**Background**

We sell protein purification columns packed in pipette tips. Our customers still work them by hand. We want an automated benchtop workstation: a two-axis robot that carries a 12-channel electronic pipette over eight deck positions. Our technicians install it on ordinary lab benches, teach its positions and service it. We expect 60 a year. It is a middle-priced instrument.

**Goals**

- Positions: two tip boxes, three plates, one row of twelve vials, two cooled plates.
- Seat twelve tips (100 N together). Return them to their box by pressing the pipette's ejector sleeve 5 mm with 110 N.
- Cross the whole deck in 5 s.
- Bring the nozzles within 0.5 mm of the well centres.
- Hold the cooled plates at 4 °C in a 25 °C room.
- Let the operator tip the pipette aside by at least 35° and bring it back without teaching again.
- Let the pipette come off for calibration with hand tools.

**Constraints**

- Plates: ANSI/SLAS 1-2004, 127.76 × 85.48 mm, wells at 9 mm, up to 44 mm high.
- Pipette: 1200 µl a channel, 22 mm neck. Its tips hang 93 mm below the nozzles.
- Tip boxes hang by their rims. Their bodies are 88 × 112 mm and reach 110 mm below the rim.
- Bench space in work, with moving parts and cables: 950 mm wide, 500 mm deep, 750 mm high.
- At most 30 kg, for two people to lift.
- External supplies of no more than 24 V. The workstation draws at most 150 W in all.
- Neither axis may press on a hand with more than 150 N.
- One stop button halts both axes, the tip ejection and the pipette.
- Salt buffers drip on the deck. None may run into the electronics from the tip positions.
- Near the pipette, a place to tie off a cord up to 2 mm thick, pulled with 10 N.

**Design reasoning**

**How high, how far**

The long tips set the heights. If the tip boxes stood on the deck, their rims would be 110 mm up, and a 93 mm tip would need the nozzles 203 mm above the deck to come out. I sink the boxes into a well instead. Their rims rest on bars 13 mm above the deck, and the well's floor lies 122 mm below them. The nozzles now need to rise only as far as a cooled deep-well plate asks: 4 mm of cold plate, 44 mm of plate and 93 mm of tip make 141 mm. I give them 144 mm, and 150 mm of travel in all.

Along the deck, the first and last rows of wells are 634 mm apart. I take 644 mm, 5 mm over at each end.

**One rail behind the plates**

A gantry on two rails would carry the pipette best, but only about 14 mm lies between the front nest rail and the deck's edge. A front rail would make the base deeper and stand between the operator and the plates. So a tower runs on one twin-shaft rail behind the plates and reaches forward.

The price is leverage. The nozzle row is 149 mm in front of the rail's middle, and the shafts are 24 mm apart. A 122 N push on the tips loads the front shaft with 122 × (149 + 12) / 24 = 818 N, and vertical play in the guide grows sixfold at the row. Two 68 mm ball blocks carry the tower, and jack screws in a gib push the front one until the play is gone. The blocks' rating for that pull isn't in hand and must be checked before release.

For the drive, a belt would need a motor at the deck's end, where the tower's foot overhangs by up to 33 mm. I put the motor in the tower, shaft down, with an 18-tooth pinion of module 0.8 on a 690 mm steel rack. The deck needs no slot for it. Microstepped, the motor gives about 0.49 N m, or 0.49 / 0.0072 = 68 N at rest; I count on 45 N in motion. I estimate 9 kg for tower and head. Reaching 150 mm/s in 0.1 s takes 9 × 1.5 = 14 N, which leaves the rest for friction and the cable chain.

The tower's frame is a 10 mm aluminium spine on a 10 mm foot. Alone, with the slide's carriages centred about 100 mm above the foot at tip pick-up, the spine would turn by about 17,400 × 100 / (69,000 × 10,170) = 0.0025 rad. That is a quarter of a millimetre between the first and the last tip. Two 8 mm ribs tie it back to the foot.

**Seating tips, sparing fingers**

A vertical belt would let the head fall when the stop button cuts the power. A 10 mm screw of 2 mm lead holds by itself: its slope of 0.07 is less than the friction, about 0.13. At 35 % efficiency, though, the motor, microstepped to about 0.32 N m, could push 2π × 0.35 × 0.32 / 0.002 = 350 N, and friction makes its current a poor measure of force. So springs set the limit.

The nut floats under the slide's lug. Two overload springs hold it up with 150 N and a lift spring holds it down with 45 N. With about 17 N of slide and head, the nut yields at 150 − 45 + 17 = 122 N downward, which seats the tips, and at 45 − 17 = 28 N upward. After 0.7 mm more a pin leaves an optical switch, at 135 N or 31 N, and the drive backs off.

The slide runs on a size 15 profile rail with carriages 60 mm apart. The screw holds against the push 112 mm behind the tips, so each carriage takes 122 × 112 / 60 = 228 N, little against a static rating of about 5,600 N.

**The head**

The pipette's neck is clamped in an aluminium arm, 10 mm thick and 15 mm round the neck, under a hub on a stainless spindle. At the hub's cheek the arm sees 122 × 54 = 6,600 N mm in a section of 26 × 10 mm, or 15 MPa. The hub turns by hand from upright to 43°. An index plunger drops into a machined hole at each end, so the upright pose needs no setting, and a pinch screw takes out the play. Two screws release the arm with the pipette, once the leads are unplugged.

A fixed stripping bar on the deck would cost a position and couldn't put tips back in their box. I give the head its own small linear motor. It pushes a lever 121 mm from the pivot; the sleeve is at 82 mm. The motor needs 110 × 82 / 121 = 75 N and is rated for 100 N. Over a plain tail its rod would stand 5.5 mm clear, and its 12.7 mm stroke would move the sleeve only 4.9 mm. A boss on the tail, 1.5 mm high, narrows the gap to 4 mm. The sleeve's 5 mm take 5 × 121 / 82 = 7.4 mm of the rod, which leaves 12.7 − 4 − 7.4 = 1.3 mm. The rod pushes 35 mm beside the lever's middle and twists its neck by about 75 × 35 × 45 / (75,000 × 245) = 0.0064 rad, or 0.2 mm at the rod; with bending and play I estimate 0.5 mm. The rod's end point is set on each workstation, with the sleeve 5 mm down. A small post on the arm carries the eye for the cord.

**Cold without ice**

Each cooled plate gets its own 40 mm thermoelectric module, heat sink and fan, so one plate's load doesn't warm the other. I estimate 12 W pumped at 4 °C against 7 W of leaks. The sink then sheds 12 + 40 = 52 W, and at an estimated 0.4 K/W it runs 21 K above the room. Foam collars insulate the cold plates from the deck and keep condensate out of the base. The air comes in through the floor and leaves at the rear.

**Sixty a year**

That number pays for no moulds or dies. The deck is 10 mm aluminium plate, milled and anodised; most of the frame and head is milled, turned or sawn from 6061. This asks for corners that a cutter can reach and for plain bar sections. Skirt, rear panel and tower cover are 1.5 mm steel, laser cut, bent and powder coated. The well liner is folded from 1 mm aluminium, with silicone in its corners and, once it is screwed to the deck, all round the joint. Spindle and spring bolts are turned stainless; the rack is milled and the pinion hobbed, both from C45. Pipette, motors, rails, lead screw, bearings, chain, fans and modules are bought.

**Wires, and the way in**

Two 8 mm cables reach the tower through a chain that bends at 40 mm, five cable diameters. The leads of the pipette and the eject motor pass through the hollow spindle and hang in a loop beside the slide. The pipette has no battery, so the stop button takes its power along with that of all three motors.

The deck is fitted out from both sides and set on six posts. Rail, carriage and tower frame follow, then the vertical drive, the tower's back and the chain, the skirt and rear panel, and the head. The cover goes on last. Its slot is open at the foot, so four screws free it upward with the head in place.

**Against the brief**

- Eight positions: met. 44 mm plates: met, but a hanging tip clears a cooled one by only 3 mm.
- Tip boxes: met, with 12 mm under a 110 mm body.
- Seating: met, 122 N against 100 N. Ejection: met by the sums, 148 N at the sleeve and 5 mm, with 0.8 mm of the motor's stroke left after the lever's play and twist. Stripping is to be tested.
- Crossing: met, 644 / 150 + 0.1 for the ramps = 4.4 s of 5 s.
- 0.5 mm at the wells: missed along the tip row. The 129 mm nests let a 127.76 mm plate lie 0.62 mm off centre, and no axis corrects that. One nest rail must move in by 0.6 mm, with springs opposite to press the plates on it. Along the deck: to be tested. A full motor step is 0.23 mm and the tooth play 0.12 mm.
- 4 °C: to be tested.
- Tipping aside: met, 43°. Return without teaching: to be tested. Removal for calibration: met, two M4 screws and a hex key.
- Space in work: met upright, about 860 × 420 × 650 mm. At the left end the chain swings some 80 mm past the deck. Leaned there, the head reaches 180 mm left of the tower's middle, which makes the width about 910 mm. If it is leaned at the right end too, the width is about 940 mm without tips but 1,000 mm with them, over the 950 mm. That stays open: a stop must keep the head upright at the right end, or the buyer be asked whether tips may come off first.
- Mass: 25 kg by estimate, to be weighed.
- Supply: met, 48 W at 24 V for motion and 83 W at 12 V for cooling, 131 W of 150 W.
- Hand force: along the deck 68 N at stall; the blow of 9 kg at 150 mm/s is to be tested. Vertically the switch trips at 135 N, and at full speed the drive has 34 ms to stop before 150 N; to be tested.
- Stop button: met, it cuts the one rail that feeds all four. Eye: met, 2.5 mm; 10 N bends the post's 3 mm neck with 75 MPa, and it yields at about 190 MPa.
- Drips: not met yet. The liner catches what falls into it. Its end walls stop 0.5 mm below the deck, and buffer that runs over the edge there could creep into the base, so a bead of silicone closes the joint all round. But the well bars' six screws pass the deck outside it, in threads open at the top, where buffer can creep down. These threads must be blind and the bars bedded in sealant. The deck's own open threads, such as the spare ones at its ends, must be plugged.
- Price: not costed.

Two more weak spots need a change. Neither axis has an encoder, so a lost step shows only at the next homing; the controller must home before each tip pick-up. The ball blocks have no seals and the rack is only blackened, so spilled buffer must be wiped off them until sealed blocks and a stainless rack are drawn.

design.py (build123d, millimetres) builds the pieces and their assembly, and ends with product, the parts list, where each made piece names the folder of its shop programs. Its other words: bodies: what moves as one, the first standing still; joins: how the copies of a body hold; joints: a tree, each at 0 in the pose drawn; stops: copies that meet at the end of a range; loops: pins that close a linkage; couples: gears, screws, belts and cables; followers: pushed along until they touch; springs: their two ends; cables: drawn only; order: each copy with the way it comes from, and how far; show: about six seconds of the product at work; yearly: how many are made in a year; spec: the ratings, loads, sizes and flows of such a product; drives: what moves each axis; tools: tool points with their payload; unit: two parts of one bought reducer or screw; tolerances: datums, sizes and fits that matter, by piece. Part 1 of 5:

FILE: design.py
"""Two-axis pipetting robot for protein purification: a tower on a twin rail carries a 12-channel pipette over eight deck positions."""

from math import acos, atan2, ceil, cos, degrees, pi, radians, sin, sqrt, tan

from build123d import *


UP, DOWN, LEFT, RIGHT, FRONT, REAR = (0, 0, 1), (0, 0, -1), (-1, 0, 0), (1, 0, 0), (0, -1, 0), (0, 1, 0)
STAND, HANG = (Align.CENTER, Align.CENTER, Align.MIN), (Align.CENTER, Align.CENTER, Align.MAX)
SIDES = (-1, 1)

# Holes for metric screws
PITCH = {2: 0.4, 2.5: 0.45, 3: 0.5, 4: 0.7, 5: 0.8, 6: 1, 8: 1}  # M8 is the fine thread of the sensor, the lamps and the index plunger
CLEAR = {2: 2.4, 2.5: 2.9, 3: 3.4, 4: 4.5, 5: 5.5}
COUNTERBORE = {2.5: (5, 3.5), 3: (6, 3.5), 4: (8, 4.5), 5: (10, 5.5)}
COUNTERSINK = {3: 6.72, 4: 8.96}  # ISO 10642
DOME_SEAT = (9, 2.5)  # the counterbore of an M4 button head
CLINCH_HOLE, STANDOFF_HOLE = 5.4, 4.2
DRILL_POINT, LEAD_IN, RELIEF = 140, 0.5, 2
TIGHT, SLIP = 0.02, 0.05  # the undersize reamer for a pressed dowel, and the oversize one for a dowel that slides
DOWEL, LONG_DOWEL, DOWEL_SEAT = (4, 12), (4, 16), 7  # the seat is in the deck

# ---- Base: x from the middle, y from the front of the skirt, z from the bench
LENGTH, DEPTH, CORNER_R = 750, 352, 35
SHEET, BEND_R = 1.5, 1.5
FOOT_H, SKIRT_H = 12, 127
DECK_T, DECK_OVERHANG, DECK_REAR, DECK_CHAMFER = 10, 3, 358, 6
DECK_Z = FOOT_H + SKIRT_H
TOP = DECK_Z + DECK_T
FLOOR_T, FLOOR_LIP_H, FLOOR_LIP_X, FLOOR_X, FLOOR_WING = 3, 22, 338, 371, (9, 343)
FLOOR_TOP = FOOT_H + FLOOR_T
POST_D, POST_H, POST_THREAD = 16, DECK_Z - FLOOR_TOP, (5, 12)
POSTS = [(s * x, y) for x, y in ((353, 87), (100, 306)) for s in SIDES] + [(342, 335), (-342, 306)]  # the last keeps out of the chain's lane
FEET = [(s * 315, y) for y in (30, 315) for s in SIDES]
LOW_SCREWS, LOW_Z, HIGH_Z = (-305, 0, 305), 22, 133
END_SCREW_Y, REAR_SCREW_Y, REAR_SCREW_Z = 48, 339, 79
REAR_HIGH_X = 211
BLOCK_SIZE, BLOCK_EDGE, BLOCK_HOLE = (19, 19, 12), 6, (7, 13)
SPARE_HOLES = [(s * 365, y) for y in (266, 338) for s in SIDES] + [(300, 326)]
LAMP_X, LAMP_Z = 305, (109, 83)
STOP_Y, KNOB_Y, CONTROL_Z = 56, 131, 103.5
KNOB_D, KNOB_L, KNOB_GAP, KNOB_STEP, KNOB_SETTINGS = 30, 16, 6, 30, 5
POINTER, TICK_R = (1, 0.4), (19, 24)
KNOB_RECESS, KNOB_BORE, KNOB_BORE_DEPTH, KNOB_SCREW_Z = (21, 2), 6.1, 13, 8
PANEL_FLANGE, PANEL_PLAY = 25, 0.2
GLANDS, GLAND_Z = (256, 282), 104
INLETS, USB_X, INLET_Z, USB_SCREWS = (-25, 15), -68, 70, 30  # 24 V, 12 V
INLET_PINS = (2, 2.5)  # the 24 V plug doesn't go into the 12 V socket
ROCKER_Z, ROCKER_WINDOW = 104, (19.2, 12.9)  # a power switch over each inlet
VENT_X, VENT_Z, VENT_PITCH, VENT_SLOT, VENTS = 140, (52, 100), 10, (38, 4), 17
BOARD_T, BOARD_EDGE, BOARD_CORNER, BOARD_HOLE, STANDOFF_H = 1.6, 5, 2, 3.2, 12
INTERFACE_BOARD, INTERFACE_AT = (90, 64), (-50, 250)
INTERFACE_PLUGS = {"usb": (-22.75, 24), "supply": (22, 23), "motors": (36, 5), "serial": (-2, -25), "stop": (22, -23), "lamp": (-24, -25)}
CHILLER_BOARD, CHILLER_AT = (100, 74), (200, 240)
CHILLER_PLUGS = {"supply": (-26, 29), "stack 1": (-21, -29), "stack 2": (21, -29), "lamp": (-1, 30), "selector": (24, 30)}
STACK_LEADS = {"module": -12, "fan": -4, "thermistor": 4, "cut-out": 12}  # the four pairs of a stack's plug
PLUG_H = 9  # where the leads leave a plug, over the board's underside

# ---- Deck positions: nests of 129 x 86 for ANSI/SLAS 1-2004 microplates (127.76 x 85.48)
ROW_Y, NEST_LONG, NEST_PITCH, NEST_PIN = 82, 129, 89, (3, 12)
NEST_W, NEST_H, NEST_X = 6, 6.5, (-148, 338)
NEST_Y = [ROW_Y + s * (NEST_LONG + NEST_W) / 2 for s in SIDES]
VIAL_X, VIAL_BAR, VIAL_D = 140, (24, 145, 7.5), 7
CHANNELS, WELL_PITCH = 12, 9
NEST_PINS = [VIAL_X - VIAL_BAR[0] / 2 - k * NEST_PITCH for k in range(4)] + [VIAL_X + VIAL_BAR[0] / 2 + k * NEST_PITCH for k in range(3)]
NEST_SCREWS = (-95, 10, 100, 190)
FRONT_NEST_SCREWS, REAR_NEST_SCREWS = (*NEST_SCREWS, 310), (*NEST_SCREWS, 286)
COVER_BLOCK, COVER_BLOCK_AT, COVER_BLOCK_SCREWS = (88, 18, 8), (286, 155), (-26, 26)
WELL_X, WELL_SIZE, WELL_R = -240.5, (185, 122), 5.5
WELL_DEPTH, LINER_T, LINER_FLANGE = 100, 1, 15
WELL_BAR, WELL_BAR_X, WELL_BAR_SCREWS, WELL_BAR_PINS = (182, 11, 13), -239, (-62, 0, 62), (-69, 69)
WELL_PIN, WELL_PIN_SEAT, WELL_LUG = (4, 16), 8, 3
WELL_SEAL = 6  # the silicone fillet in each corner of the liner

# ---- Chiller under positions 7 and 8
COLD_X = [NEST_PINS[k] + NEST_PITCH / 2 for k in (4, 5)]
CHILL_X = sum(COLD_X) / 2
COLD_PLATE, COLD_R, COLD_GAP, NOTCH_R, NOTCH_PITCH = (76, 114, 14), 2.5, 1, 5, 38
NOTCHES = [(-COLD_PLATE[0] / 2, k * NOTCH_PITCH) for k in (-1, 0, 1)]  # the frame's screws stand in them, inside a microplate's rim
COLD_TURNS = (0, 180)
COLD_FOOT, COLD_FOOT_H, COLLAR_T, COLLAR_GRIP = (63, 106), 8, 12, 0.3  # a foam collar fills the deck's window round the plate's foot
COLD_SCREWS = [(a * 26, b * 47) for a in SIDES for b in SIDES]
STACK_SCREWS, PROBE_AT = [(s * 27.5, 0) for s in SIDES], (14, 42)
FRAME_SCREWS = [(s * (NEST_PITCH / 2 - x), y) for s in SIDES for x, y in NOTCHES]
FRAME_SIZE, MODULE, MODULE_T, SPACER_H, SPACER_R = (190, 122, 10), 40, 4, 12, 3
GASKET, GASKET_T, GASKET_NOTCH = (72, 60), 8, 6
SINK_Z = DECK_Z - SPACER_H - MODULE_T
SINK_BASE, SINK_Y, SINK_RIB, FIN_H, FIN_T, FIN_PITCH, FINS, FIN_NOTCH = 8, (-52, 68), 7, 34, (1.8, 1.2), 5, 12, (10, 8)
BUSH_FLANGE, BUSH_SHANK, DISC_SPRINGS = (8, 2), (5.4, 4), (4.2, 8, 3)  # under each stack screw; the springs press with 630 N
FAN, FAN_T, FAN_HOLES, CUTOUT_AT = 80, 25, 71.5, (-10, 40)
FIN_Z = SINK_Z - SINK_BASE
FAN_Z = FIN_Z - FIN_H
FAN_SCREWS = [(a * FAN_HOLES / 2, b * FAN_HOLES / 2) for a in SIDES for b in SIDES]
DUCT, DUCT_T, DUCT_LAP, DUCT_WINDOW, DUCT_SCREWS = FAN + 3, 1, 6, (69, 31), [(s * 25, 0) for s in SIDES]
INTAKE_Y, INTAKE_SLOT, INTAKES = 20, (30, 6), 7

# ---- X axis
RAIL_Y, RAIL_L, SHAFT_D, SHAFT_SPAN, SHAFT_Z = 231, 716, 12, 24, 165
SUPPORT_W, SUPPORT_H, CORE_W, CORE_H = 36, 6, 18, 16
CORE_FOOT, KEYWAY_H, RAIL_DOWELS = (30, 4.5), 3.5, (-260, 260)
SHAFT_SCREW_X, SHAFT_THREAD = [110 * k for k in range(-3, 4)], 7
SHAFT_SCREWS = [(x, s * SHAFT_SPAN / 2) for x in SHAFT_SCREW_X for s in SIDES]
RAIL_TOP = TOP + SUPPORT_H + CORE_H
RAIL_PLATE, RAIL_PLATE_SCREW, RAIL_PLATE_HOLES = (54, 26, 2.5), 13, (43, 10)
RAIL_PLATE_X = (-300, -100, 100, 300)
RAIL_SCREWS = (-336, -204, 12, 228, 336, *RAIL_PLATE_X)
BALL_BLOCK, BLOCK_LOW, BLOCK_HIGH, BLOCK_OUT = 68, 9, 13, 22
BLOCK_SCREW_X, TOWER_BOLT_X, BLOCK_SCREW_Y, STRIKER_Y = 12, 28, 25, 27
BLOCK_ADJUST = 0.7  # the front block's holes are so much wider
GIB, GIB_GAP, GIB_SCREW_X, JACK_X, JACK_Z = (10, 12), 1, 28, 18, -7  # its two jack screws take the play out of the guide
GEAR_M, PINION_TEETH, BACKLASH, PINION_W, PINION_HUB = 0.8, 18, 0.06, 7.5, (12, 8)
PINION_R = GEAR_M * PINION_TEETH / 2
RACK_SIZE, RACK_SCREW_Y = (690, 12, 8), -6.7  # screws: from the pitch line
RACK_GAPS = int(RACK_SIZE[0] / 2 / (pi * GEAR_M) - 0.5)  # on each side of the middle one
RACK_SCREWS, RACK_PIN_X = [110 * k for k in range(-3, 4)], (-275, -55, 55, 275)
TOWER_X, OFFSET = -213, 7  # pipette, ball blocks and pinion lie OFFSET right of the tower's middle
X_RANGE = (-116, 528)  # 5 beyond the first row of position 1 and the last of position 8
BUMPER, BUMPER_BORE, BUMPER_PIN, STRIKER_HEAD = (10, 6.5), 5.7, (6, 16), 8.5  # a polyurethane sleeve on a steel pin at each end
BUMPERS = [(TOWER_X + OFFSET + end + s * (BUMPER[0] + STRIKER_HEAD) / 2, RAIL_Y + STRIKER_Y) for s, end in zip(SIDES, X_RANGE)]

# ---- Cable chain
LINK_PITCH, LINK_H, LINK_W, LINK_WALL, LINK_PIN = 21, 20, 32, 3.8, 6
CHAIN_X, CHAIN_Y, LINK_TURN, LINK_MOST = 92, 340, 30, 33  # a link's turn in the bend, and the most it can
LOWER_LINKS, BENT_LINKS, UPPER_LINKS = 21, 6, 3
CHAIN_CABLE, CHAIN_LANE, LOOP_R, LEAD_R = 8, 5.5, 26, 9.5  # the two tower cables lie CHAIN_LANE off the middle; the radii of their loops, and of the thin leads
SADDLE, SADDLE_X, SADDLE_GRIP, SADDLE_LANE, SADDLE_SCREW = (10, 30), 33, 7.5, 4.5, 11  # two halves squeeze both jackets, behind the chain's moving end
CHAIN_END_L, CHAIN_END_SCREWS = 27, [(20, s * 6) for s in SIDES]
CHAIN_RISE = LINK_PITCH / sin(radians(LINK_TURN / 2))
CHAIN_END = (CHAIN_X - (LOWER_LINKS - UPPER_LINKS) * LINK_PITCH, CHAIN_Y, TOP + LINK_H / 2 + CHAIN_RISE)

# ---- Tower: x from its middle, y from the middle of the rail, z from the top of its foot
FOOT_T, FOOT_OVERHANG, FOOT_R, FOOT_CHAMFER = 10, 4, 9, 4
CARRIAGE_X, CARRIAGE_Y, CARRIAGE_T, CARRIAGE_HOLES = (-45, 86), (-45, 35), 6, (-37, 27)
CARRIAGE_DOWELS = [(-36, -36), (72, -36)]
TOWER_Z = SHAFT_Z + BLOCK_HIGH + CARRIAGE_T + FOOT_T
COVER_W, COVER_FRONT, COVER_REAR, COVER_H, COVER_R = 156, -61, 88, 335, 5
COVER_SCREW_Y, COVER_SCREW_Z = 68, (29, 148)
BACK_FLANGE = 30
LID_R = 0.7  # the welded edge is dressed round
SLOT_W, SLOT_SHOULDER, SLOT_END = 18, 2.5, 13
SEAM = 0.3  # a strip closes the slot under the spindle's travel
SLOT_STRIP, STRIP_FOOT, STRIP_SCREW_X = (26, 4), (13, 6), 8  # behind the cover: width and thickness, the foot's depth and height
SOCKET_X, SOCKET_Z, SOCKET_WINDOW, SOCKET_SCREWS = 42, (53, 27.5), (19.5, 11), 25  # D-sub, shell size E
JACK_POST, PLUG_EAR, PLUG_L = 5, 13, 42
SPINE_X, SPINE_FACE, SPINE_T, SPINE_H, Z_MOTOR_Z = (-48, 74), -11, 10, 298, 290
SPINE_BACK = SPINE_FACE + SPINE_T
SPINE_SCREWS, SPINE_DOWELS = (-34, 0, 60), (-20, 45)
RIB_X, RIB_T, RIB_H, RIB_REAR_H, RIB_TOP = (-42, 64), 8, 200, 100, 18
RIB_FOOT_SCREWS, RIB_SPINE_SCREWS, RIB_BACK_SCREWS, RIB_WINDOW = (15, 66), (30, 175), (25, 85), (43, 78, 90, 40)
MOTOR, MOTOR_L, MOTOR_HOLES, MOTOR_PILOT, MOTOR_SHAFT, MOTOR_FLAT = 42.3, 40, 31, 22, (5, 24), 2  # NEMA 17
MOTOR_SCREWS = [(a * MOTOR_HOLES / 2, b * MOTOR_HOLES / 2) for a in SIDES for b in SIDES]
X_MOTOR, X_MOTOR_Z, X_MOTOR_L, MOTOR_WINDOW = (OFFSET, 61), -19.5, 60, 48
CRADLE, CRADLE_FLOOR, CRADLE_GAP, MESH_SLOT = (72, 44), 6, 45, 2
CRADLE_SCREWS = [(a * 29.5, b * 12) for a in SIDES for b in SIDES]
RACK_Y = RAIL_Y + X_MOTOR[1] - PINION_R
RACK_PINS = [(x, RACK_Y + GEAR_M - RACK_SIZE[1] - DOWEL[0] / 2) for x in RACK_PIN_X]  # the rack's back lies against them
X_SENSOR, X_SENSOR_GAP, X_SENSOR_L = (-62, RACK_Y + RACK_SCREW_Y - RAIL_Y), 1, 50  # home is where it leaves the left end of the rack
X_SENSOR_Z = TOP + RACK_SIZE[2] + X_SENSOR_GAP - TOWER_Z
TOWER_BOLTS = [(OFFSET + a * TOWER_BOLT_X, b * BLOCK_SCREW_Y) for a in SIDES for b in SIDES]
BLOCK_SCREWS = [(OFFSET + a * BLOCK_SCREW_X, b * BLOCK_SCREW_Y) for a in SIDES for b in SIDES]
GIB_Y = -SHAFT_SPAN / 2 - BLOCK_OUT - GIB_GAP - GIB[0] / 2
GIB_SCREWS = [(s * GIB_SCREW_X, 0) for s in SIDES]
BRACKET_X, BRACKET_T, BRACKET_H, BRACKET_SCREWS, BRACKET_SCREW_Z = (-63, -25), 2, 28, (-54, -31), 54
DRIVER_BOARD, DRIVER_AT, DRIVER_GAP = (90, 134), (11, 152), 8
DRIVER_PLUGS = {"motors": (-27, -59), "serial": (-7, -60), "x motor": (11, -60), "x home": (27, -60), "eject motor": (0, 3),
                "z motor": (-25, 60), "pipette": (2, 60), "z home": (27, 60), "overload": (39, 42)}

# ---- Z axis; heights on the slide count from the spindle
SPINDLE_Z, Z_RANGE = 238, (-132, 18)
GUIDE_W, GUIDE_H, GUIDE_Z, GUIDE_L, GUIDE_PITCH, GUIDE_END = 15, 10, 18, 270, 40, 15  # MGN15
GUIDE_SCREWS = list(range(GUIDE_END, GUIDE_L, GUIDE_PITCH))
GUIDE_PINS = [(-(GUIDE_W + NEST_PIN[0]) / 2, z) for z in (53, 253)]  # the rail's edge lies against them
RUNNER, RUNNER_H, RUNNER_HOLES, RUNNER_Z = (32, 42), 16, (25, 20), (0, -60)  # MGN15C
RUNNER_SCREWS = [(a * RUNNER_HOLES[0] / 2, b * RUNNER_HOLES[1] / 2) for a in SIDES for b in SIDES]
SLIDE_W, SLIDE_T, SLIDE_Z, LUG_Z, LUG_END = 40, 20, (-82, 22), (-52, -38), 70
SLIDE_BACK = SPINE_FACE - RUNNER_H
SLIDE_FACE = SLIDE_BACK - SLIDE_T
CLIP, CLIP_TAB, CLIP_ROOM, CLIP_LEADS = (8, 16, 4.2), 1.5, (5, 14.6, 3), (6.7, 9.8, 12.9)  # for three leads side by side
FRONT_CLIP_Z, CLIP_Y, SIDE_CLIP_Z, FIXED_CLIP, HANG_Z = -56, -31, -77, (-31, 195), 73  # the leads hang down to HANG_Z
SCREW_X, SCREW_Y, SCREW_D, SCREW_LEAD = 46, SLIDE_BACK - SLIDE_T / 2, 10, 2
STOP_PIN, BUFFER_X, BUFFER_BORE, BUFFER = (8, 35), 15, 7.7, (12, 25)  # a polyurethane sleeve on a steel pin at each end
BUFFER_Z = [SPINDLE_Z + end + edge + s * BUFFER[0] / 2 for s, end, edge in zip(SIDES, Z_RANGE, SLIDE_Z)]
BEARING_BORE, BEARING_D, BEARING_W = 6, 19, 6  # 626
THRUST_Z, THRUST_BLOCK, THRUST_FRONT, THRUST_LIP, THRUST_SCREW = 225, (40, 16), 15, 15, 13
THRUST_PROUD = 0.3  # the outer rings stand out of their seat, so that the retainer bears on them and not on the block
RETAINER, RETAINER_SCREW, SLEEVE = (40, 28, 2), 14.5, (9, 5)
MOTOR_PLATE, MOTOR_PLATE_FRONT, MOTOR_PLATE_SCREW = (44, 8), 21, 8
COUPLING, COUPLING_Z, COUPLING_SCREWS = (19, 25), 253, (4, 21)
# The nut floats under the slide's lug, so that the drive's force is limited both ways. Two overload springs hold their bushes against the lug with 150 N, and the lift spring holds
# the nut on these bushes with 45 N. With the 17 N that slide and head weigh, the nut gives way at 122 N downward, which seats the tips, and at 28 N upward
NUT_FLANGE, NUT_PLATE, NUT_BODY, NUT_BOLT_X, OVERLOAD = 7, (42, 19), (17, 24), 15, 2.5
SPRING_D, SPRING_WIRE, SPRING_L, SPRING_FREE, SPRING_COILS = 10, 1.4, 24, 35, 9
LIFT_D, LIFT_FREE, LIFT_COILS, LIFT_POCKET = 15, 25, 4, (16, 11)
LIFT_L = LIFT_POCKET[1] + OVERLOAD
BOLT_HEAD, BOLT_GUIDE, BOLT_STEP, BOLT_THREAD, BOLT_SLOT = (11, 4), 5.95, 7, 10, (1.5, 1.6)
SEAT_BORE, SEAT_BARREL, SEAT_FLANGE, SEAT_PLAY, SEAT_CHAMFER = 6, 8, (12, 2), 0.1, 0.3  # the spring bushes
SEAT_L = OVERLOAD + NUT_FLANGE + SEAT_FLANGE[1]
# At rest a pin in the nut stands in the beam of the overload switch; 0.7 up or down lets the light pass, and the drive stops and backs off
SWITCH_X, SWITCH, SWITCH_SLOT, SWITCH_BEAM, SWITCH_HOLES, SWITCH_EAR, TRIP_PIN, TRIP_SEAT = 61, (13.4, 6, 16), (5, 6), 2, 8, 2.5, (2, 12), 4.5
BEAM_Z = LUG_Z[0] - OVERLOAD - NUT_FLANGE / 2
FLAG_X, FLAG_Z, FLAG_T, FLAG_L, FLAG_SCREWS = -34, (-38, -22), 1, 26, (-13, -4)
HOME_Z, HOME_HOLES = 233, 19
Z_HOME = HOME_Z - SPINDLE_Z - FLAG_Z[1]  # the nozzles travel there, 144 over the deck

# ---- Hub and head: a = x across the arm, y from the middle of the nozzle row, z along the pipette from the hub's axis
LEAN = 43
HUB_D, HUB_Y, CHEEK_D, CHEEK_Y = 48, (69, 87), 32, 54
# The spindle is one piece: a flange on the slide, a neck in the cover's slot, and the journal that the hub is clamped on
SPINDLE_D, SPINDLE_PILOT, SPINDLE_FLANGE, SPINDLE_BOLT_R, SPINDLE_COVE, SPINDLE_PLAY = 12, 5, (40, 6), 16, 1.5, 0.04
JOURNAL_D, JOURNAL_Y, LEAD_BORE, LEAD_HOLE, LEAD_GROOVE, LEAD_DIP, LEAD_LANE = 24, (72, 86.5), 6.5, 9, (6.5, 7), (59, 2.5), 1.5  # two leads pass through
# The hub is slit, and a pinch screw draws it shut. Beside the screw, an index plunger runs in a groove of the journal, and its taper springs into a hole at each end
CLAMP_TURN, LOCK_Y, HUB_SLIT, PINCH_X, PINCH_SEAT, PINCH_DEPTH = 45, 79, 1, -18, 8, 9.5
INDEX_SEAT, INDEX_SPOT, INDEX_THREAD, INDEX_HEX, INDEX_KNOB = 23, 12, (8, 10), (10, 6), (12, 11)
INDEX_PIN, INDEX_TAPER, INDEX_STROKE, INDEX_GROOVE, INDEX_FLOOR, INDEX_HOLE = 4, (3.2, 4), 4, 4.2, 8.5, (3.8, 3.5)
REGISTER_PIN, REGISTER_AT, REGISTER_SEAT, TONGUE, ARM_SCREWS, ARM_SCREW_Y, ARM_SCREW_SEAT = (4, 8), (15, -4), 5, 6, 8, 61.5, 7
ARM_END, ARM_Z, ARM_NARROW, ARM_WIDE, ARM_FLARE, BOSS_Y, BOSS_TOP = -87, (-9, 1), 14, 20, (-17, -6), (-24, 34), 6
NECK_D, NECK_Z, JAW_W, JAW_BACK, JAW_GAP, JAW_SCREW_Y = 22, (-29, 26), 42, -17, 0.5, 15.5
POST_Y, CLAMP_POST, CLAMP_POST_EYE = -30.5, (7, 22), 18
LEG_T, LEG_BOTTOM, CLEVIS_W, CLEVIS_ROOF, LEG_SCREW = 10, -44, 14.2, -28, 8
PIVOT_Y, PIVOT_Z, PIVOT_PIN = ARM_END + LEG_T / 2, -37, (4, 28)
LEVER_W, LEVER_T, LEVER_TOP, LEVER_Y, LEVER_BOW, LEVER_NOTCH, LEVER_FLARE = 14, 4, -42, (-90, 10), 24, 26, -30
PIVOT_BLOCK_END, PIVOT_BLOCK_TOP = -65, -32
LEVER_SCREWS = [(s * 3.5, y) for s in SIDES for y in (-86.8, -69)]
TRUNNION_H, TRUNNION_Y, TRUNNION_NOTCH, TRUNNION_Z, TRUNNION_PIN = 12, (-9, 11), 25, -34, (4, 14)
TRUNNION_SCREWS = [(a * 20, b * 5.5) for a in SIDES for b in SIDES]
SIDE_Y, SIDE_BOTTOM, SIDE_T, SIDE_HEAD, SIDE_SCREWS = (24, 54), -67, 6, (11, 12), (29, 49)

# ---- Eject motor: a NEMA 11 linear stepper on an ear of the arm. It pushes the yoke's tail, at any height and over any position
EJECT_AT, EJECT_MOTOR, EJECT_HOLES, EJECT_PILOT, EJECT_NOSE, EJECT_ROD, EJECT_TRAVEL = (-35, 39), (28, 33), 23, (22, 2), (14, 20), 5, 12.7
EJECT_SCREWS = [(a * EJECT_HOLES / 2, b * EJECT_HOLES / 2) for a in SIDES for b in SIDES]
EAR, TAIL_PAD, TAIL_BOSS, TAIL_WAIST, EJECT_GAP, EJECT_STROKE = 32, 14, (10, 1.5), 22, 4, 5  # drawn back, the rod stands EJECT_GAP over the tail's boss
EJECT_END = 11.25  # here the sleeve is all but down on its stop; the rest of EJECT_TRAVEL makes up for the lever's play and twist

# ---- Pipette, in the head's frame
HOUSING, HOUSING_Z, HOUSING_WALL, COLLAR_Z, NOZZLE_Z = (27.8, 127, 8), (-133, -51.5), 2, -145, -156
STEM_D, SLEEVE_D, SLEEVE_Z, BRIDGE_Z, CYLINDER_Z = 16, 23, (-58, TRUNNION_Z - TRUNNION_PIN[0] / 2), (-75, -72), (-142, -104.5)
COLLAR_STEPS, COLLAR_STEP_W = ((72, 1), (36, 2)), 15  # length and height: the ejector strips the middle tips first
PISTON_D, PISTON_L, STROKE, ACTUATOR, ACTUATOR_Z = 7.6, 34, 26.5, (20, 40), 44  # 1200 microlitres a channel
NOZZLES = [(0, (k - (CHANNELS - 1) / 2) * WELL_PITCH) for k in range(CHANNELS)]
# The handle's seam: x, z, lean; depth in front of and behind it, half width
HANDLE = [(-5, 26, 0, 19.5, 6, 11.5), (-5.5, 44, 0, 21, 6.5, 13.5), (-6, 68, 0, 22, 7.5, 15), (-7, 93, 0, 23, 9, 16), (-7, 114, 6, 22.5, 11, 17), (-9, 133, 24, 14.5, 14, 18.5),
          (-17, 149, 41, 7.5, 17, 20), (-31, 164, 45, 6.5, 17.5, 21), (-46, 179, 45, 6, 17.5, 21), (-61, 194, 45, 5.5, 17.5, 20.5), (-64, 197, 45, 4.5, 17, 19.5)]
HOOK = [(-19, 138, 12, 24), (-27, 132, 8, 23), (-34, 126, 6, 20), (-38.5, 121, 5, 15), (-40, 118.5, 2.5, 7)]  # x, z, thickness, width
KEY_X, KEY_Z, KEY_RISE = (8, 24), (109, 124), 0.8  # the thumb key under the head
KEY_FACE = (-17, 149, 45)  # the display and keys lie on the sloping head: x, z, lean
RESET_HOLE, RESET_AT = 1.2, (-42, 181)  # in the side of the head
STRIP, STRIP_X, STRIP_Z, HANDLE_NOTCH = (60, 6), 14.6, 68, (10, 28, 31)  # the recess down the handle's front, and the notch over its collar
JACK_AT, JACK_TURN, JACK_PIN, JACK_BODY = (-10, 7, 40), 125, (2.5, 11), (4.5, 14)  # the plug is slim enough to pass the spindle


# ---------------------------------------------------------------- features
def at(point, out=UP):
    """The place of a hole or screw in a face that looks along out."""
    return Plane(point, z_dir=out).location


def level(points, z, origin=(0, 0)):
    return [(origin[0] + x, origin[1] + y, z) for x, y in points]


def corners(size, edge=BOARD_EDGE):
    return [(a * (size[0] / 2 - edge), b * (size[1] / 2 - edge)) for a in SIDES for b in SIDES]


def box(x, y, z, mode=Mode.ADD):
    with Locations((min(x), min(y), min(z))):
        Box(abs(x[1] - x[0]), abs(y[1] - y[0]), abs(z[1] - z[0]), align=Align.MIN, mode=mode)


def span(size, middle=0):
    return middle - size / 2, middle + size / 2


def rod(d, z, mode=Mode.ADD):
    with Locations((0, 0, min(z))):
        Cylinder(d / 2, abs(z[1] - z[0]), align=STAND, mode=mode)


def holes(points, out, d, depth, point=False, sink=None):
    """Holes from a face; point: a blind hole ends in the drill's cone; sink: the diameter of a 90 degree mouth."""
    with Locations(*[at(p, out) for p in points]):
        Cylinder(d / 2, depth, align=HANG, mode=Mode.SUBTRACT)
        if point:
            with Locations(at((0, 0, -depth), DOWN)):
                Cone(d / 2, 0, d / 2 / tan(radians(DRILL_POINT / 2)), align=STAND, mode=Mode.SUBTRACT)
        if sink:
            Cone(d / 2, sink / 2, (sink - d) / 2, align=HANG, mode=Mode.SUBTRACT)


def tapped(points, out, size, depth, blind=True):
    holes(points, out, size, depth)
    if blind:
        holes(points, out, size - PITCH[size], depth + 3 * PITCH[size], point=True)


def counterbored(points, out, size, depth):
    holes(points, out, CLEAR[size], depth)
    holes(points, out, *COUNTERBORE[size])


def countersunk(points, out, size, depth):
    holes(points, out, CLEAR[size], depth, sink=COUNTERSINK[size])


def outline(points, radii=None):
    """A closed outline for a sketch; radii: the radius at each corner that is rounded, by its number."""
    with BuildSketch(mode=Mode.PRIVATE) as shape:
        Polygon(*points, align=None)
        for k, radius in (radii or {}).items():
            fillet(shape.vertices().sort_by_distance((*points[k], 0))[0], radius)
    face = shape.sketch.face()
    return face if face.normal_at().Z > 0 else -face


def channel(x, y, thickness, radius):
    """The section of a sheet folded to a U: its web lies at y[0], its legs end at y[1]; radius is the inner one."""
    way = 1 if y[1] > y[0] else -1
    with BuildSketch(mode=Mode.PRIVATE) as shape:
        for inset, mode in ((0, Mode.ADD), (thickness, Mode.SUBTRACT)):
            a, b, web = x[0] + inset, x[1] - inset, y[0] + way * inset
            add(outline([(a, web), (b, web), (b, y[1]), (a, y[1])], dict.fromkeys((0, 1), radius + thickness - inset)), mode=mode)
    return shape.sketch


def angle(corner, ends, thickness, radius):
    """The section of a sheet folded to an L, from its outer corner to the ends of its legs in x and y."""
    (x, y), (sx, sy) = corner, [1 if e > c else -1 for c, e in zip(corner, ends)]
    xi, yi = x + sx * thickness, y + sy * thickness
    return outline([(x, y), (ends[0], y), (ends[0], yi), (xi, yi), (xi, ends[1]), (x, ends[1])], {0: radius + thickness, 3: radius})


def turned(profile):
    """A body of revolution about z through (radius, z) points."""
    with BuildPart(mode=Mode.PRIVATE) as body:
        with BuildSketch(Plane.XZ):
            add(outline(profile))
        revolve(axis=Axis.Z)
    return body.part


# ---------------------------------------------------------------- base
def skirt_blocks():
    """Where the five blocks under the deck stand: front, both ends, two at the rear."""
    inside = LENGTH / 2 - SHEET
    return [Plane((0, SHEET, HIGH_Z), LEFT, DOWN).location,
            Plane((inside, END_SCREW_Y, HIGH_Z), REAR, UP).location, Plane((-inside, END_SCREW_Y, HIGH_Z), REAR, DOWN).location,
            Plane((REAR_HIGH_X, DEPTH - SHEET, HIGH_Z), RIGHT, DOWN).location, Plane((-REAR_HIGH_X, DEPTH - SHEET, HIGH_Z), LEFT, UP).location]


BLOCK_HOLES = [tuple((place * Location((*BLOCK_HOLE, 0))).position)[:2] for place in skirt_blocks()]
NEST_HOLES = [(x, y) for y, row in zip(NEST_Y, (FRONT_NEST_SCREWS, REAR_NEST_SCREWS)) for x in row]
WELL_BAR_HOLES = [(WELL_BAR_X + x, y) for y in NEST_Y for x in WELL_BAR_SCREWS]
RACK_HOLES = [(x, RACK_Y + RACK_SCREW_Y) for x in RACK_SCREWS]
BASE_STANDOFFS = level(corners(INTERFACE_BOARD), FOOT_H, INTERFACE_AT) + level(corners(CHILLER_BOARD), FOOT_H, CHILLER_AT)


def cold_outline(gap=0):
    """The cold plate's plan, or with a gap its window in the deck."""
    with BuildSketch(mode=Mode.PRIVATE) as plan:
        Rectangle(COLD_PLATE[0] + 2 * gap, COLD_PLATE[1] + 2 * gap)
        with Locations(*NOTCHES):
            Circle(NOTCH_R - gap, mode=Mode.SUBTRACT)
        fillet(plan.vertices(), COLD_R + gap)
    return plan.sketch


def make_deck():
    half = LENGTH / 2 + DECK_OVERHANG
    with BuildPart() as deck:
        with BuildSketch():
            add(outline([(-half, -DECK_OVERHANG), (half, -DECK_OVERHANG), (half, DECK_REAR), (-half, DECK_REAR)], dict.fromkeys((0, 1), CORNER_R + DECK_OVERHANG)))
        extrude(amount=DECK_T)
        chamfer(deck.edges().group_by(Axis.Z)[-1].sort_by(Axis.Y)[:-1], DECK_CHAMFER)
        with BuildSketch():
            with Locations((WELL_X, ROW_Y)):
                RectangleRounded(*WELL_SIZE, WELL_R)
            with Locations(*[Location((x, ROW_Y, 0), turn) for x, turn in zip(COLD_X, COLD_TURNS)]):
                add(cold_outline(COLD_GAP))
        extrude(amount=DECK_T, mode=Mode.SUBTRACT)
        holes(level(POSTS, DECK_T), UP, CLEAR[5], DECK_T)
        holes(level(FRAME_SCREWS, DECK_T, (CHILL_X, ROW_Y)), UP, CLEAR[3], DECK_T)
        holes(level(NEST_HOLES + WELL_BAR_HOLES + RACK_HOLES, DECK_T), UP, CLEAR[3], DECK_T)
        tapped([(x, RAIL_Y, DECK_T) for x in RAIL_SCREWS] + level(SPARE_HOLES, DECK_T), UP, 5, DECK_T, blind=False)
        tapped(level(BLOCK_HOLES, DECK_T), UP, 4, DECK_T, blind=False)
        tapped(level(CHAIN_END_SCREWS, DECK_T, (CHAIN_X, CHAIN_Y)), UP, 3, DECK_T, blind=False)
        holes([(x, RAIL_Y, DECK_T) for x in RAIL_DOWELS] + level(RACK_PINS, DECK_T), UP, DOWEL[0] - TIGHT, DOWEL_SEAT + 1, point=True)
        holes(level(BUMPERS, DECK_T), UP, BUMPER_PIN[0] - TIGHT, DECK_T)
    return deck.part


def knob_ticks():
    """The five marks of the chiller's scale, each from one (y, z) to another."""
    turns = [radians((k - KNOB_SETTINGS // 2) * KNOB_STEP) for k in range(KNOB_SETTINGS)]
    return [[(KNOB_Y + r * sin(t), CONTROL_Z + r * cos(t)) for r in TICK_R] for t in turns]


def make_skirt():
    half = LENGTH / 2
    with BuildPart() as skirt:
        with BuildSketch(Plane.XY.offset(FOOT_H)):
            add(channel(span(LENGTH), (0, DEPTH), SHEET, CORNER_R - SHEET))
        extrude(amount=SKIRT_H)
        holes([(x, 0, LOW_Z) for x in LOW_SCREWS] + [(0, 0, HIGH_Z)], FRONT, CLEAR[4] + 0.5, SHEET)
        holes([(LAMP_X, 0, z) for z in LAMP_Z], FRONT, 8.2, SHEET)
        for s in SIDES:
            holes([(s * half, END_SCREW_Y, HIGH_Z), (s * half, REAR_SCREW_Y, REAR_SCREW_Z)], (s, 0, 0), CLEAR[4] + 0.5, SHEET)
        holes([(half, STOP_Y, CONTROL_Z)], RIGHT, 16.2, SHEET)
        holes([(half, KNOB_Y, CONTROL_Z)], RIGHT, 10.2, SHEET)
    return skirt.part


def make_rear_panel():
    half = LENGTH / 2 - SHEET - PANEL_PLAY
    with BuildPart() as panel:
        with BuildSketch(Plane.XY.offset(FOOT_H)):
            add(channel((-half, half), (0, -PANEL_FLANGE), SHEET, BEND_R))
        extrude(amount=SKIRT_H)
        with BuildSketch(Plane.XZ):
            with Locations(*[(VENT_X, z) for z in VENT_Z]), GridLocations(VENT_PITCH, 0, VENTS, 1):
                SlotOverall(*VENT_SLOT, rotation=90)
            with Locations((USB_X, INLET_Z)):
                RectangleRounded(13, 12, 1)
            with Locations(*[(x, ROCKER_Z) for x in INLETS]):
                RectangleRounded(*ROCKER_WINDOW, 0.3)
        extrude(amount=SHEET, mode=Mode.SUBTRACT)
        holes([(x, 0, LOW_Z) for x in LOW_SCREWS] + [(s * REAR_HIGH_X, 0, HIGH_Z) for s in SIDES], REAR, CLEAR[4] + 0.5, SHEET)
        holes([(x, 0, GLAND_Z) for x in GLANDS], REAR, 16.2, SHEET)
        holes([(x, 0, INLET_Z) for x in INLETS], REAR, 12.2, SHEET)
        holes([(USB_X + s * USB_SCREWS / 2, 0, INLET_Z) for s in SIDES], REAR, CLEAR[3], SHEET)
        for s in SIDES:
            holes([(s * half, REAR_SCREW_Y - DEPTH, REAR_SCREW_Z)], (s, 0, 0), CLINCH_HOLE, SHEET)
    return panel.part


def make_floor():
    front, rear = FLOOR_WING
    with BuildPart() as floor:
        with BuildSketch(Plane.YZ):
            add(channel((SHEET, DEPTH - SHEET), (0, FLOOR_LIP_H), FLOOR_T, FLOOR_T))
        extrude(amount=FLOOR_LIP_X, both=True)
        with BuildSketch():
            add(outline([(-FLOOR_X, front), (FLOOR_X, front), (FLOOR_X, rear), (-FLOOR_X, rear)], {0: 30, 1: 30, 2: 3, 3: 3}))
        extrude(amount=FLOOR_T)
        with BuildSketch():  # air inlets under the ducts
            with Locations(*[(x, ROW_Y + s * INTAKE_Y) for x in COLD_X for s in SIDES]), GridLocations(VENT_PITCH, 0, INTAKES, 1):
                SlotOverall(*INTAKE_SLOT, rotation=90)
        extrude(amount=FLOOR_T, mode=Mode.SUBTRACT)
        holes(level(POSTS, 0), DOWN, CLEAR[5] + 0.5, FLOOR_T)
        holes([(x, y, 0) for x, y, _ in BASE_STANDOFFS], DOWN, STANDOFF_HOLE, FLOOR_T)
        holes(level(FEET, 0), DOWN, CLINCH_HOLE, FLOOR_T)
        tapped([p for x in COLD_X for p in level(DUCT_SCREWS, 0, (x, ROW_Y))], DOWN, 3, FLOOR_T, blind=False)
        for y, out in ((SHEET, FRONT), (DEPTH - SHEET, REAR)):
            holes([(x, y, LOW_Z - FOOT_H) for x in LOW_SCREWS], out, CLINCH_HOLE, FLOOR_T)
    return floor.part


def make_post():
    with BuildPart() as post:
        rod(POST_D, (0, POST_H))
        chamfer(post.edges().filter_by(GeomType.CIRCLE), LEAD_IN)
        tapped([(0, 0, POST_H)], UP, *POST_THREAD)
        tapped([(0, 0, 0)], DOWN, *POST_THREAD)
    return post.part


def make_skirt_block():
    with BuildPart() as block:
        box((-BLOCK_EDGE, BLOCK_SIZE[0] - BLOCK_EDGE), (0, BLOCK_SIZE[1]), span(BLOCK_SIZE[2]))
        holes([(*BLOCK_HOLE, BLOCK_SIZE[2] / 2)], UP, CLEAR[4], BLOCK_SIZE[2])
        tapped([(0, 0, 0)], FRONT, 4, 10)
    return block.part


def make_well_liner():
    (long, wide), t = WELL_SIZE, LINER_T
    with BuildPart() as liner:
        with BuildSketch(Plane.YZ):
            add(channel(span(wide + 2 * t), (-WELL_DEPTH, -2 * t), t, t))
            for s in SIDES:
                add(angle((s * wide / 2, 0), (s * (wide / 2 + LINER_FLANGE), -3 * t), t, t))
        extrude(amount=long / 2 - t, both=True)
        with BuildSketch(Plane.XZ):
            add(channel(span(long + 2 * t), (-WELL_DEPTH, -t / 2), t, t))
        extrude(amount=wide / 2 - t, both=True)
        holes([(x - WELL_X, y - ROW_Y, 0) for x, y in WELL_BAR_HOLES], UP, CLEAR[3] + 0.6, t)
    return liner.part


def make_well_seal():
    """The silicone that closes a corner of the liner, from the well's corner."""
    t = LINER_T
    with BuildPart() as seal:
        with BuildSketch(Plane.XY.offset(t - WELL_DEPTH)):
            add(outline([(0, 0), (-WELL_SEAL, 0), (0, -WELL_SEAL)]))
        extrude(amount=WELL_DEPTH - 3 * t)
        box((-t, t), (-t, t), (-WELL_DEPTH, -2 * t))
        add(Location((-WELL_SIZE[0] / 2, -WELL_SIZE[1] / 2, 0)) * make_well_liner(), mode=Mode.SUBTRACT)
    return seal.part


def make_liner_bead():
    """The silicone that closes the joint between liner and deck all round; z = 0 is the deck's underside."""
    (long, wide), t = WELL_SIZE, LINER_T
    with BuildPart() as bead:
        with BuildSketch(Plane.XY.offset(-2 * t)):
            Rectangle(long + 4 * t, wide + t)
            RectangleRounded(long - t, wide - t, WELL_R, mode=Mode.SUBTRACT)
        extrude(amount=2 * t)
        add(make_well_liner(), mode=Mode.SUBTRACT)
    return bead.part


def make_well_bar():
    """The lugs at its ends look toward the well."""
    a, b, lug = WELL_BAR[0] / 2, WELL_BAR[1] / 2, WELL_LUG
    with BuildPart() as bar:
        with BuildSketch():
            add(outline([(-a, -b), (a, -b), (a, b + lug), (a - lug, b + lug), (a - lug, b), (lug - a, b), (lug - a, b + lug), (-a, b + lug)], {4: 2.7, 5: 2.7}))
        extrude(amount=WELL_BAR[2])
        tapped([(x, 0, WELL_BAR[2]) for x in WELL_BAR_SCREWS], UP, 3, WELL_BAR[2], blind=False)
        holes([(x, 0, WELL_BAR[2]) for x in WELL_BAR_PINS], UP, WELL_PIN[0] - TIGHT, WELL_BAR[2])
    return bar.part


def nest_rail(screws):
    with BuildPart() as rail:
        box(NEST_X, span(NEST_W), (0, NEST_H))
        tapped([(x, 0, NEST_H) for x in screws], UP, 3, NEST_H, blind=False)
        holes([(x, -NEST_W / 2, NEST_H / 2) for x in NEST_PINS], FRONT, NEST_PIN[0] - TIGHT, NEST_W)
    return rail.part


def make_front_nest_rail():
    return nest_rail([*FRONT_NEST_SCREWS, VIAL_X])


def make_rear_nest_rail():
    return nest_rail([*REAR_NEST_SCREWS, VIAL_X, *[COVER_BLOCK_AT[0] + x for x in COVER_BLOCK_SCREWS]])


def make_vial_bar():
    with BuildPart() as bar:
        Box(*VIAL_BAR, align=STAND)
        holes(level(NOZZLES, VIAL_BAR[2]), UP, VIAL_D, VIAL_BAR[2])
        countersunk([(0, y - ROW_Y, VIAL_BAR[2]) for y in NEST_Y], UP, 3, VIAL_BAR[2])
    return bar.part


def make_cover_block():
    with BuildPart() as block:
        Box(*COVER_BLOCK, align=STAND)
        countersunk([(x, NEST_Y[1] - COVER_BLOCK_AT[1], COVER_BLOCK[2]) for x in COVER_BLOCK_SCREWS], UP, 3, COVER_BLOCK[2])
        holes([(0, s * 3, COVER_BLOCK[2]) for s in SIDES], UP, 4.2, 5, point=True)
        holes([(COVER_BLOCK[0] / 2, 0, COVER_BLOCK[2] / 2)], RIGHT, 4.2, 5, point=True)
    return block.part


def make_knob():
    with BuildPart() as knob:
        rod(KNOB_D, (0, KNOB_L))
        chamfer(knob.edges().filter_by(GeomType.CIRCLE), LEAD_IN)
        holes([(0, 0, 0)], DOWN, *KNOB_RECESS)
        holes([(0, 0, 0)], DOWN, KNOB_BORE, KNOB_BORE_DEPTH, point=True)
        tapped([(-KNOB_D / 2, 0, KNOB_SCREW_Z)], LEFT, 4, KNOB_D / 2, blind=False)
        with BuildSketch(Plane.XY.offset(KNOB_L)):  # the pointer
            SlotCenterPoint((KNOB_D / 2, 0), (KNOB_D / 4, 0), POINTER[0])
        extrude(amount=-POINTER[1], mode=Mode.SUBTRACT)
        box((KNOB_D / 2 - POINTER[1], KNOB_D), span(POINTER[0]), (0, KNOB_L), Mode.SUBTRACT)
    return knob.part


# ---------------------------------------------------------------- chiller
def make_cold_plate():
    with BuildPart() as plate:
        with BuildSketch():
            RectangleRounded(*COLD_FOOT, COLD_R)
        extrude(amount=COLD_FOOT_H)
        with BuildSketch(Plane.XY.offset(COLD_FOOT_H)):
            add(cold_outline())
        extrude(amount=COLD_PLATE[2] - COLD_FOOT_H)
        tapped(level(COLD_SCREWS, 0), DOWN, 3, 8)
        tapped(level(STACK_SCREWS, 0), DOWN, 4, 9.5)
        holes([(s * PROBE_AT[0], s * PROBE_AT[1], 0) for s in SIDES], DOWN, 3.1, 11, point=True)  # either way round, one lies at the rear
    return plate.part


def make_foam_collar():
    """At its free size; plate and frame squeeze it by a third. It keeps the deck's heat from the plate, and condensate out of the base."""
    with BuildPart() as collar:
        with BuildSketch():
            add(cold_outline(COLD_GAP + COLLAR_GRIP))
            RectangleRounded(*COLD_FOOT, COLD_R, mode=Mode.SUBTRACT)
        extrude(amount=COLLAR_T)
    return collar.part


def make_cold_spacer():
    with BuildPart() as spacer:
        with BuildSketch():
            RectangleRounded(MODULE, MODULE, SPACER_R)
        extrude(amount=SPACER_H)
    return spacer.part


def make_chiller_frame():
    stacks = [(x - CHILL_X, 0) for x in COLD_X]
    with BuildPart() as frame:
        with BuildSketch():
            RectangleRounded(*FRAME_SIZE[:2], 6)
            with Locations(*stacks):
                RectangleRounded(MODULE + 1, MODULE + 1, SPACER_R + 0.5, mode=Mode.SUBTRACT)
        extrude(amount=-FRAME_SIZE[2])
        tapped(level(FRAME_SCREWS, 0), UP, 3, FRAME_SIZE[2], blind=False)
        for stack in stacks:
            holes(level(COLD_SCREWS, 0, stack), UP, CLEAR[3] + 0.2, FRAME_SIZE[2])
            holes(level([*STACK_SCREWS, PROBE_AT], 0, stack), UP, CLEAR[5], FRAME_SIZE[2])
    return frame.part


def make_foam_gasket():
    """At its free thickness; frame and heat sink squeeze it by a quarter."""
    with BuildPart() as gasket:
        with BuildSketch():
            RectangleRounded(*GASKET, 4)
            RectangleRounded(MODULE + 1, MODULE + 1, 1, mode=Mode.SUBTRACT)
            with Locations((0, GASKET[1] / 2)):  # the way out for the module's leads
                Rectangle(GASKET_NOTCH, GASKET[1] - MODULE + 2, mode=Mode.SUBTRACT)
            with Locations(*STACK_SCREWS):
                Circle(3, mode=Mode.SUBTRACT)
        extrude(amount=GASKET_T)
    return gasket.part


def sink_section():
    """A catalogue profile for 80 mm fans: all its fins lie between the two ribs that take the fan's screws."""
    root, tip = FIN_T
    with BuildSketch() as section:
        Rectangle(FAN_HOLES + SINK_RIB, SINK_BASE, align=(Align.CENTER, Align.MAX))
        with Locations((0, -SINK_BASE - FIN_H / 2)):
            with GridLocations(FIN_PITCH, 0, FINS, 1):
                add(outline([(-root / 2, FIN_H / 2), (-tip / 2, -FIN_H / 2), (tip / 2, -FIN_H / 2), (root / 2, FIN_H / 2)]))
            with GridLocations(FAN_HOLES, 0, 2, 1):
                Rectangle(SINK_RIB, FIN_H)
    return section.sketch

def make_heat_sink():
    """One to a module; the fan's air leaves it at the front and at the rear."""
    with BuildPart() as sink:
        with BuildSketch(Plane.XZ.offset(-SINK_Y[0])):
            add(sink_section())
        extrude(amount=SINK_Y[0] - SINK_Y[1])
        with BuildSketch(Plane.XY.offset(-SINK_BASE)):  # room for the stack screws' springs
            with Locations(*STACK_SCREWS):
                SlotOverall(*FIN_NOTCH, rotation=90)
        extrude(amount=-FIN_H, mode=Mode.SUBTRACT)
        holes(level(STACK_SCREWS, 0), UP, CLEAR[5], SINK_BASE)
        tapped(level(FAN_SCREWS, FAN_Z - SINK_Z), DOWN, 4, 11.5)
        tapped([(*CUTOUT_AT, 0)], UP, 3, SINK_BASE, blind=False)
    return sink.part


def make_air_duct():
    """Stands on the floor's slots and reaches round a fan, so that it draws room air and not the heat sink's."""
    t, high = DUCT_T, FAN_Z - FAN_T + DUCT_LAP - FLOOR_TOP
    with BuildPart() as duct:
        for plane in (Plane.XZ, Plane.YZ):
            with BuildSketch(plane):
                add(channel(span(DUCT + 2 * t), (0, high), t, t))
            extrude(amount=DUCT / 2 - t, both=True)
        with BuildSketch():
            with GridLocations(0, 2 * INTAKE_Y, 1, 2):
                RectangleRounded(*DUCT_WINDOW, 2)
        extrude(amount=t, mode=Mode.SUBTRACT)
        holes(level(DUCT_SCREWS, t), UP, CLEAR[3], t)
    return duct.part


# ---------------------------------------------------------------- X axis
def make_rail_support():
    with BuildPart() as support:
        Box(RAIL_L, SUPPORT_W, SUPPORT_H, align=STAND)
        holes([(x, 0, SUPPORT_H) for x in RAIL_SCREWS], UP, CLEAR[5], SUPPORT_H)
        holes([(x, 0, SUPPORT_H) for x in RAIL_DOWELS], UP, DOWEL[0] + 0.2, SUPPORT_H)
        holes(level(SHAFT_SCREWS, 0), DOWN, CLEAR[4], SUPPORT_H)
        holes(level(SHAFT_SCREWS, 0), DOWN, *DOME_SEAT)
    return support.part


def make_rail_plate():
    """Covers a rail screw."""
    with BuildPart() as plate:
        with BuildSketch():
            RectangleRounded(*RAIL_PLATE[:2], 1)
            with GridLocations(*RAIL_PLATE_HOLES, 2, 2):
                Circle(1.5, mode=Mode.SUBTRACT)
        extrude(amount=RAIL_PLATE[2])
        countersunk([(s * RAIL_PLATE_SCREW, 0, RAIL_PLATE[2]) for s in SIDES], UP, 3, RAIL_PLATE[2])
    return plate.part


def make_rack():
    """Its pitch line is y = 0, the teeth point to the rear, and a gap lies at x = 0."""
    (long, wide, high), pitch, slope = RACK_SIZE, pi * GEAR_M, tan(radians(20))
    gap = [(s * (pitch / 4 + BACKLASH / 2 + y * slope), y) for s, y in ((-1, GEAR_M), (-1, -1.25 * GEAR_M), (1, -1.25 * GEAR_M), (1, GEAR_M))]
    with BuildPart() as rack:
        with BuildSketch():
            teeth = [(k * pitch + x, y) for k in range(-RACK_GAPS, RACK_GAPS + 1) for x, y in gap]
            add(outline([(-long / 2, GEAR_M - wide), (-long / 2, GEAR_M), *teeth, (long / 2, GEAR_M), (long / 2, GEAR_M - wide)]))
        extrude(amount=high)
        tapped([(x, RACK_SCREW_Y, high) for x in RACK_SCREWS], UP, 3, high, blind=False)
    return rack.part


def make_pinion():
    base, tip, root = PINION_R * cos(radians(20)), PINION_R + GEAR_M, PINION_R - 1.25 * GEAR_M
    involute = lambda r: tan(acos(base / r)) - acos(base / r)
    half = lambda r: (pi * GEAR_M / 2 - BACKLASH) / 2 / PINION_R + involute(PINION_R) - involute(max(r, base))
    polar = lambda r, a: (r * cos(a), r * sin(a))
    radii = [base + (tip - base) * (k / 4) ** 1.5 for k in range(5)]
    with BuildPart() as pinion:
        with BuildSketch():
            with BuildLine():
                for k in range(PINION_TEETH):
                    a, step = 2 * pi * k / PINION_TEETH, 2 * pi / PINION_TEETH
                    for s in SIDES:
                        Line(polar(root, a + s * half(root)), polar(base, a + s * half(base)))
                        Spline(*[polar(r, a + s * half(r)) for r in radii])
                    ThreePointArc(polar(tip, a - half(tip)), polar(tip, a), polar(tip, a + half(tip)))
                    ThreePointArc(polar(root, a + half(root)), polar(root, a + step / 2), polar(root, a + step - half(root)))
            make_face()
        extrude(amount=PINION_W)
        rod(PINION_HUB[0], (PINION_W, PINION_W + PINION_HUB[1]))
        holes([(0, 0, PINION_W + PINION_HUB[1])], UP, MOTOR_SHAFT[0], PINION_W + PINION_HUB[1], sink=MOTOR_SHAFT[0] + 0.6)
        tapped([(PINION_HUB[0] / 2, 0, PINION_W + PINION_HUB[1] / 2)], RIGHT, 3, PINION_HUB[0] / 2, blind=False)
    return pinion.part


def make_carriage_plate():
    """Countersunk screws centre the rear ball block; the front one floats until the gib has set it."""
    with BuildPart() as plate:
        box(CARRIAGE_X, CARRIAGE_Y, (0, CARRIAGE_T))
        holes(level(TOWER_BOLTS[1::2], CARRIAGE_T), UP, CLEAR[5], CARRIAGE_T)
        countersunk(level(BLOCK_SCREWS[1::2], CARRIAGE_T), UP, 4, CARRIAGE_T)
        holes(level(TOWER_BOLTS[::2], CARRIAGE_T), UP, CLEAR[5] + BLOCK_ADJUST, CARRIAGE_T)
        holes(level(BLOCK_SCREWS[::2], CARRIAGE_T), UP, CLEAR[4] + BLOCK_ADJUST, CARRIAGE_T)
        holes(level(BLOCK_SCREWS[::2], CARRIAGE_T), UP, *DOME_SEAT)
        countersunk(level(GIB_SCREWS, CARRIAGE_T, (OFFSET, GIB_Y)), UP, 3, CARRIAGE_T)
        holes(level(CARRIAGE_DOWELS, CARRIAGE_T), UP, DOWEL[0] - TIGHT, CARRIAGE_T)
        tapped([(CARRIAGE_X[1], y, CARRIAGE_T / 2) for y in CARRIAGE_HOLES], RIGHT, 3, 6)
    return plate.part


def make_gib():
    """Hangs under the carriage plate, in front of the front ball block."""
    with BuildPart() as gib:
        Box(BALL_BLOCK, *GIB, align=HANG)
        tapped(level(GIB_SCREWS, 0), UP, 3, GIB[1], blind=False)
        tapped([(s * JACK_X, -GIB[0] / 2, JACK_Z) for s in SIDES], FRONT, 4, GIB[0], blind=False)
    return gib.part


def make_motor_cradle():
    """Its floor carries the X motor at z = 0."""
    high = -FOOT_T - X_MOTOR_Z
    with BuildPart() as cradle:
        with BuildSketch(Plane.XY.offset(-CRADLE_FLOOR)):
            RectangleRounded(*CRADLE, 3)
        extrude(amount=CRADLE_FLOOR + high)
        box(span(CRADLE_GAP), span(CRADLE[1]), (0, high), Mode.SUBTRACT)
        holes([(0, 0, 0)], UP, MOTOR_PILOT + 0.1, CRADLE_FLOOR, sink=MOTOR_PILOT + 0.1 + 2 * LEAD_IN)
        holes(level(MOTOR_SCREWS, 0), UP, CLEAR[3], CRADLE_FLOOR)
        tapped(level(CRADLE_SCREWS, high), UP, 4, CRADLE_FLOOR + high, blind=False)
    return cradle.part


# ---------------------------------------------------------------- tower
SPINE_MIDDLE = SPINE_FACE + SPINE_T / 2
BACK_INSIDE = COVER_REAR - SHEET
BACK_HALF = COVER_W / 2 - SHEET - PANEL_PLAY
MOTOR_PLATE_Z = Z_MOTOR_Z - MOTOR_PLATE[1]
DRIVER_HOLES = [(DRIVER_AT[0] + x, DRIVER_AT[1] + z) for x, z in corners(DRIVER_BOARD)]
BACK_SCREWS = [(x, COVER_REAR, z) for x in RIB_X for z in RIB_BACK_SCREWS]
SPINE_BACK_SCREWS = [(SCREW_X + s * x, SPINE_BACK, z) for x, z in ((THRUST_SCREW, THRUST_Z + THRUST_BLOCK[1] / 2), (MOTOR_PLATE_SCREW, MOTOR_PLATE_Z + MOTOR_PLATE[1] / 2)) for s in SIDES]
Z_DRIVE_DOWELS = [(SCREW_X, SPINE_BACK, z) for _, _, z in SPINE_BACK_SCREWS[::2]]
SLOT_Z = [SPINDLE_Z + end for end in Z_RANGE]
SHELF_AT = (CHAIN_END[0] - TOWER_X, CHAIN_Y - RAIL_Y, CHAIN_END[2] - LINK_H / 2 - TOWER_Z)
SADDLE_SCREWS = [(SADDLE_X, s * SADDLE_SCREW) for s in SIDES]
STRIP_SCREWS = [(s * STRIP_SCREW_X, COVER_FRONT + (SLOT_STRIP[1] + STRIP_FOOT[0]) / 2) for s in SIDES]


def make_tower_foot():
    with BuildPart() as foot:
        with BuildSketch():
            with Locations((0, (COVER_FRONT + COVER_REAR) / 2)):
                RectangleRounded(COVER_W + 2 * FOOT_OVERHANG, COVER_REAR - COVER_FRONT + 2 * FOOT_OVERHANG, FOOT_R)
        extrude(amount=-FOOT_T)
        chamfer(foot.edges().group_by(Axis.Z)[-1], FOOT_CHAMFER)
        with BuildSketch():
            with Locations(X_MOTOR):
                RectangleRounded(MOTOR_WINDOW, MOTOR_WINDOW, 5.5)
                with Locations(*CRADLE_SCREWS):  # these set the pinion's mesh
                    SlotCenterToCenter(MESH_SLOT, CLEAR[4], rotation=90)
        extrude(amount=-FOOT_T, mode=Mode.SUBTRACT)
        holes([(SCREW_X, SCREW_Y, 0)], UP, BEARING_D, BEARING_W + 0.5, sink=BEARING_D + 2 * LEAD_IN)
        holes([(SCREW_X, SCREW_Y, 0)], UP, 13, FOOT_T)
        holes(level(TOWER_BOLTS[1::2], 0), UP, CLEAR[5], FOOT_T)
        holes(level(TOWER_BOLTS[::2], 0), UP, CLEAR[5] + BLOCK_ADJUST, FOOT_T)
        holes(level(CARRIAGE_DOWELS, 0), UP, DOWEL[0] + SLIP, FOOT_T)
        holes([(x, SPINE_MIDDLE, 0) for x in SPINE_DOWELS], UP, NEST_PIN[0] - TIGHT, FOOT_T)
        holes([(*X_SENSOR, 0)], UP, 8.5, FOOT_T)
        tapped(level(STRIP_SCREWS, 0), UP, 3, FOOT_T, blind=False)
        counterbored([(x, SPINE_MIDDLE, -FOOT_T) for x in SPINE_SCREWS], DOWN, 5, FOOT_T)
        counterbored([(x, y, -FOOT_T) for x in RIB_X for y in RIB_FOOT_SCREWS], DOWN, 4, FOOT_T)
    return foot.part
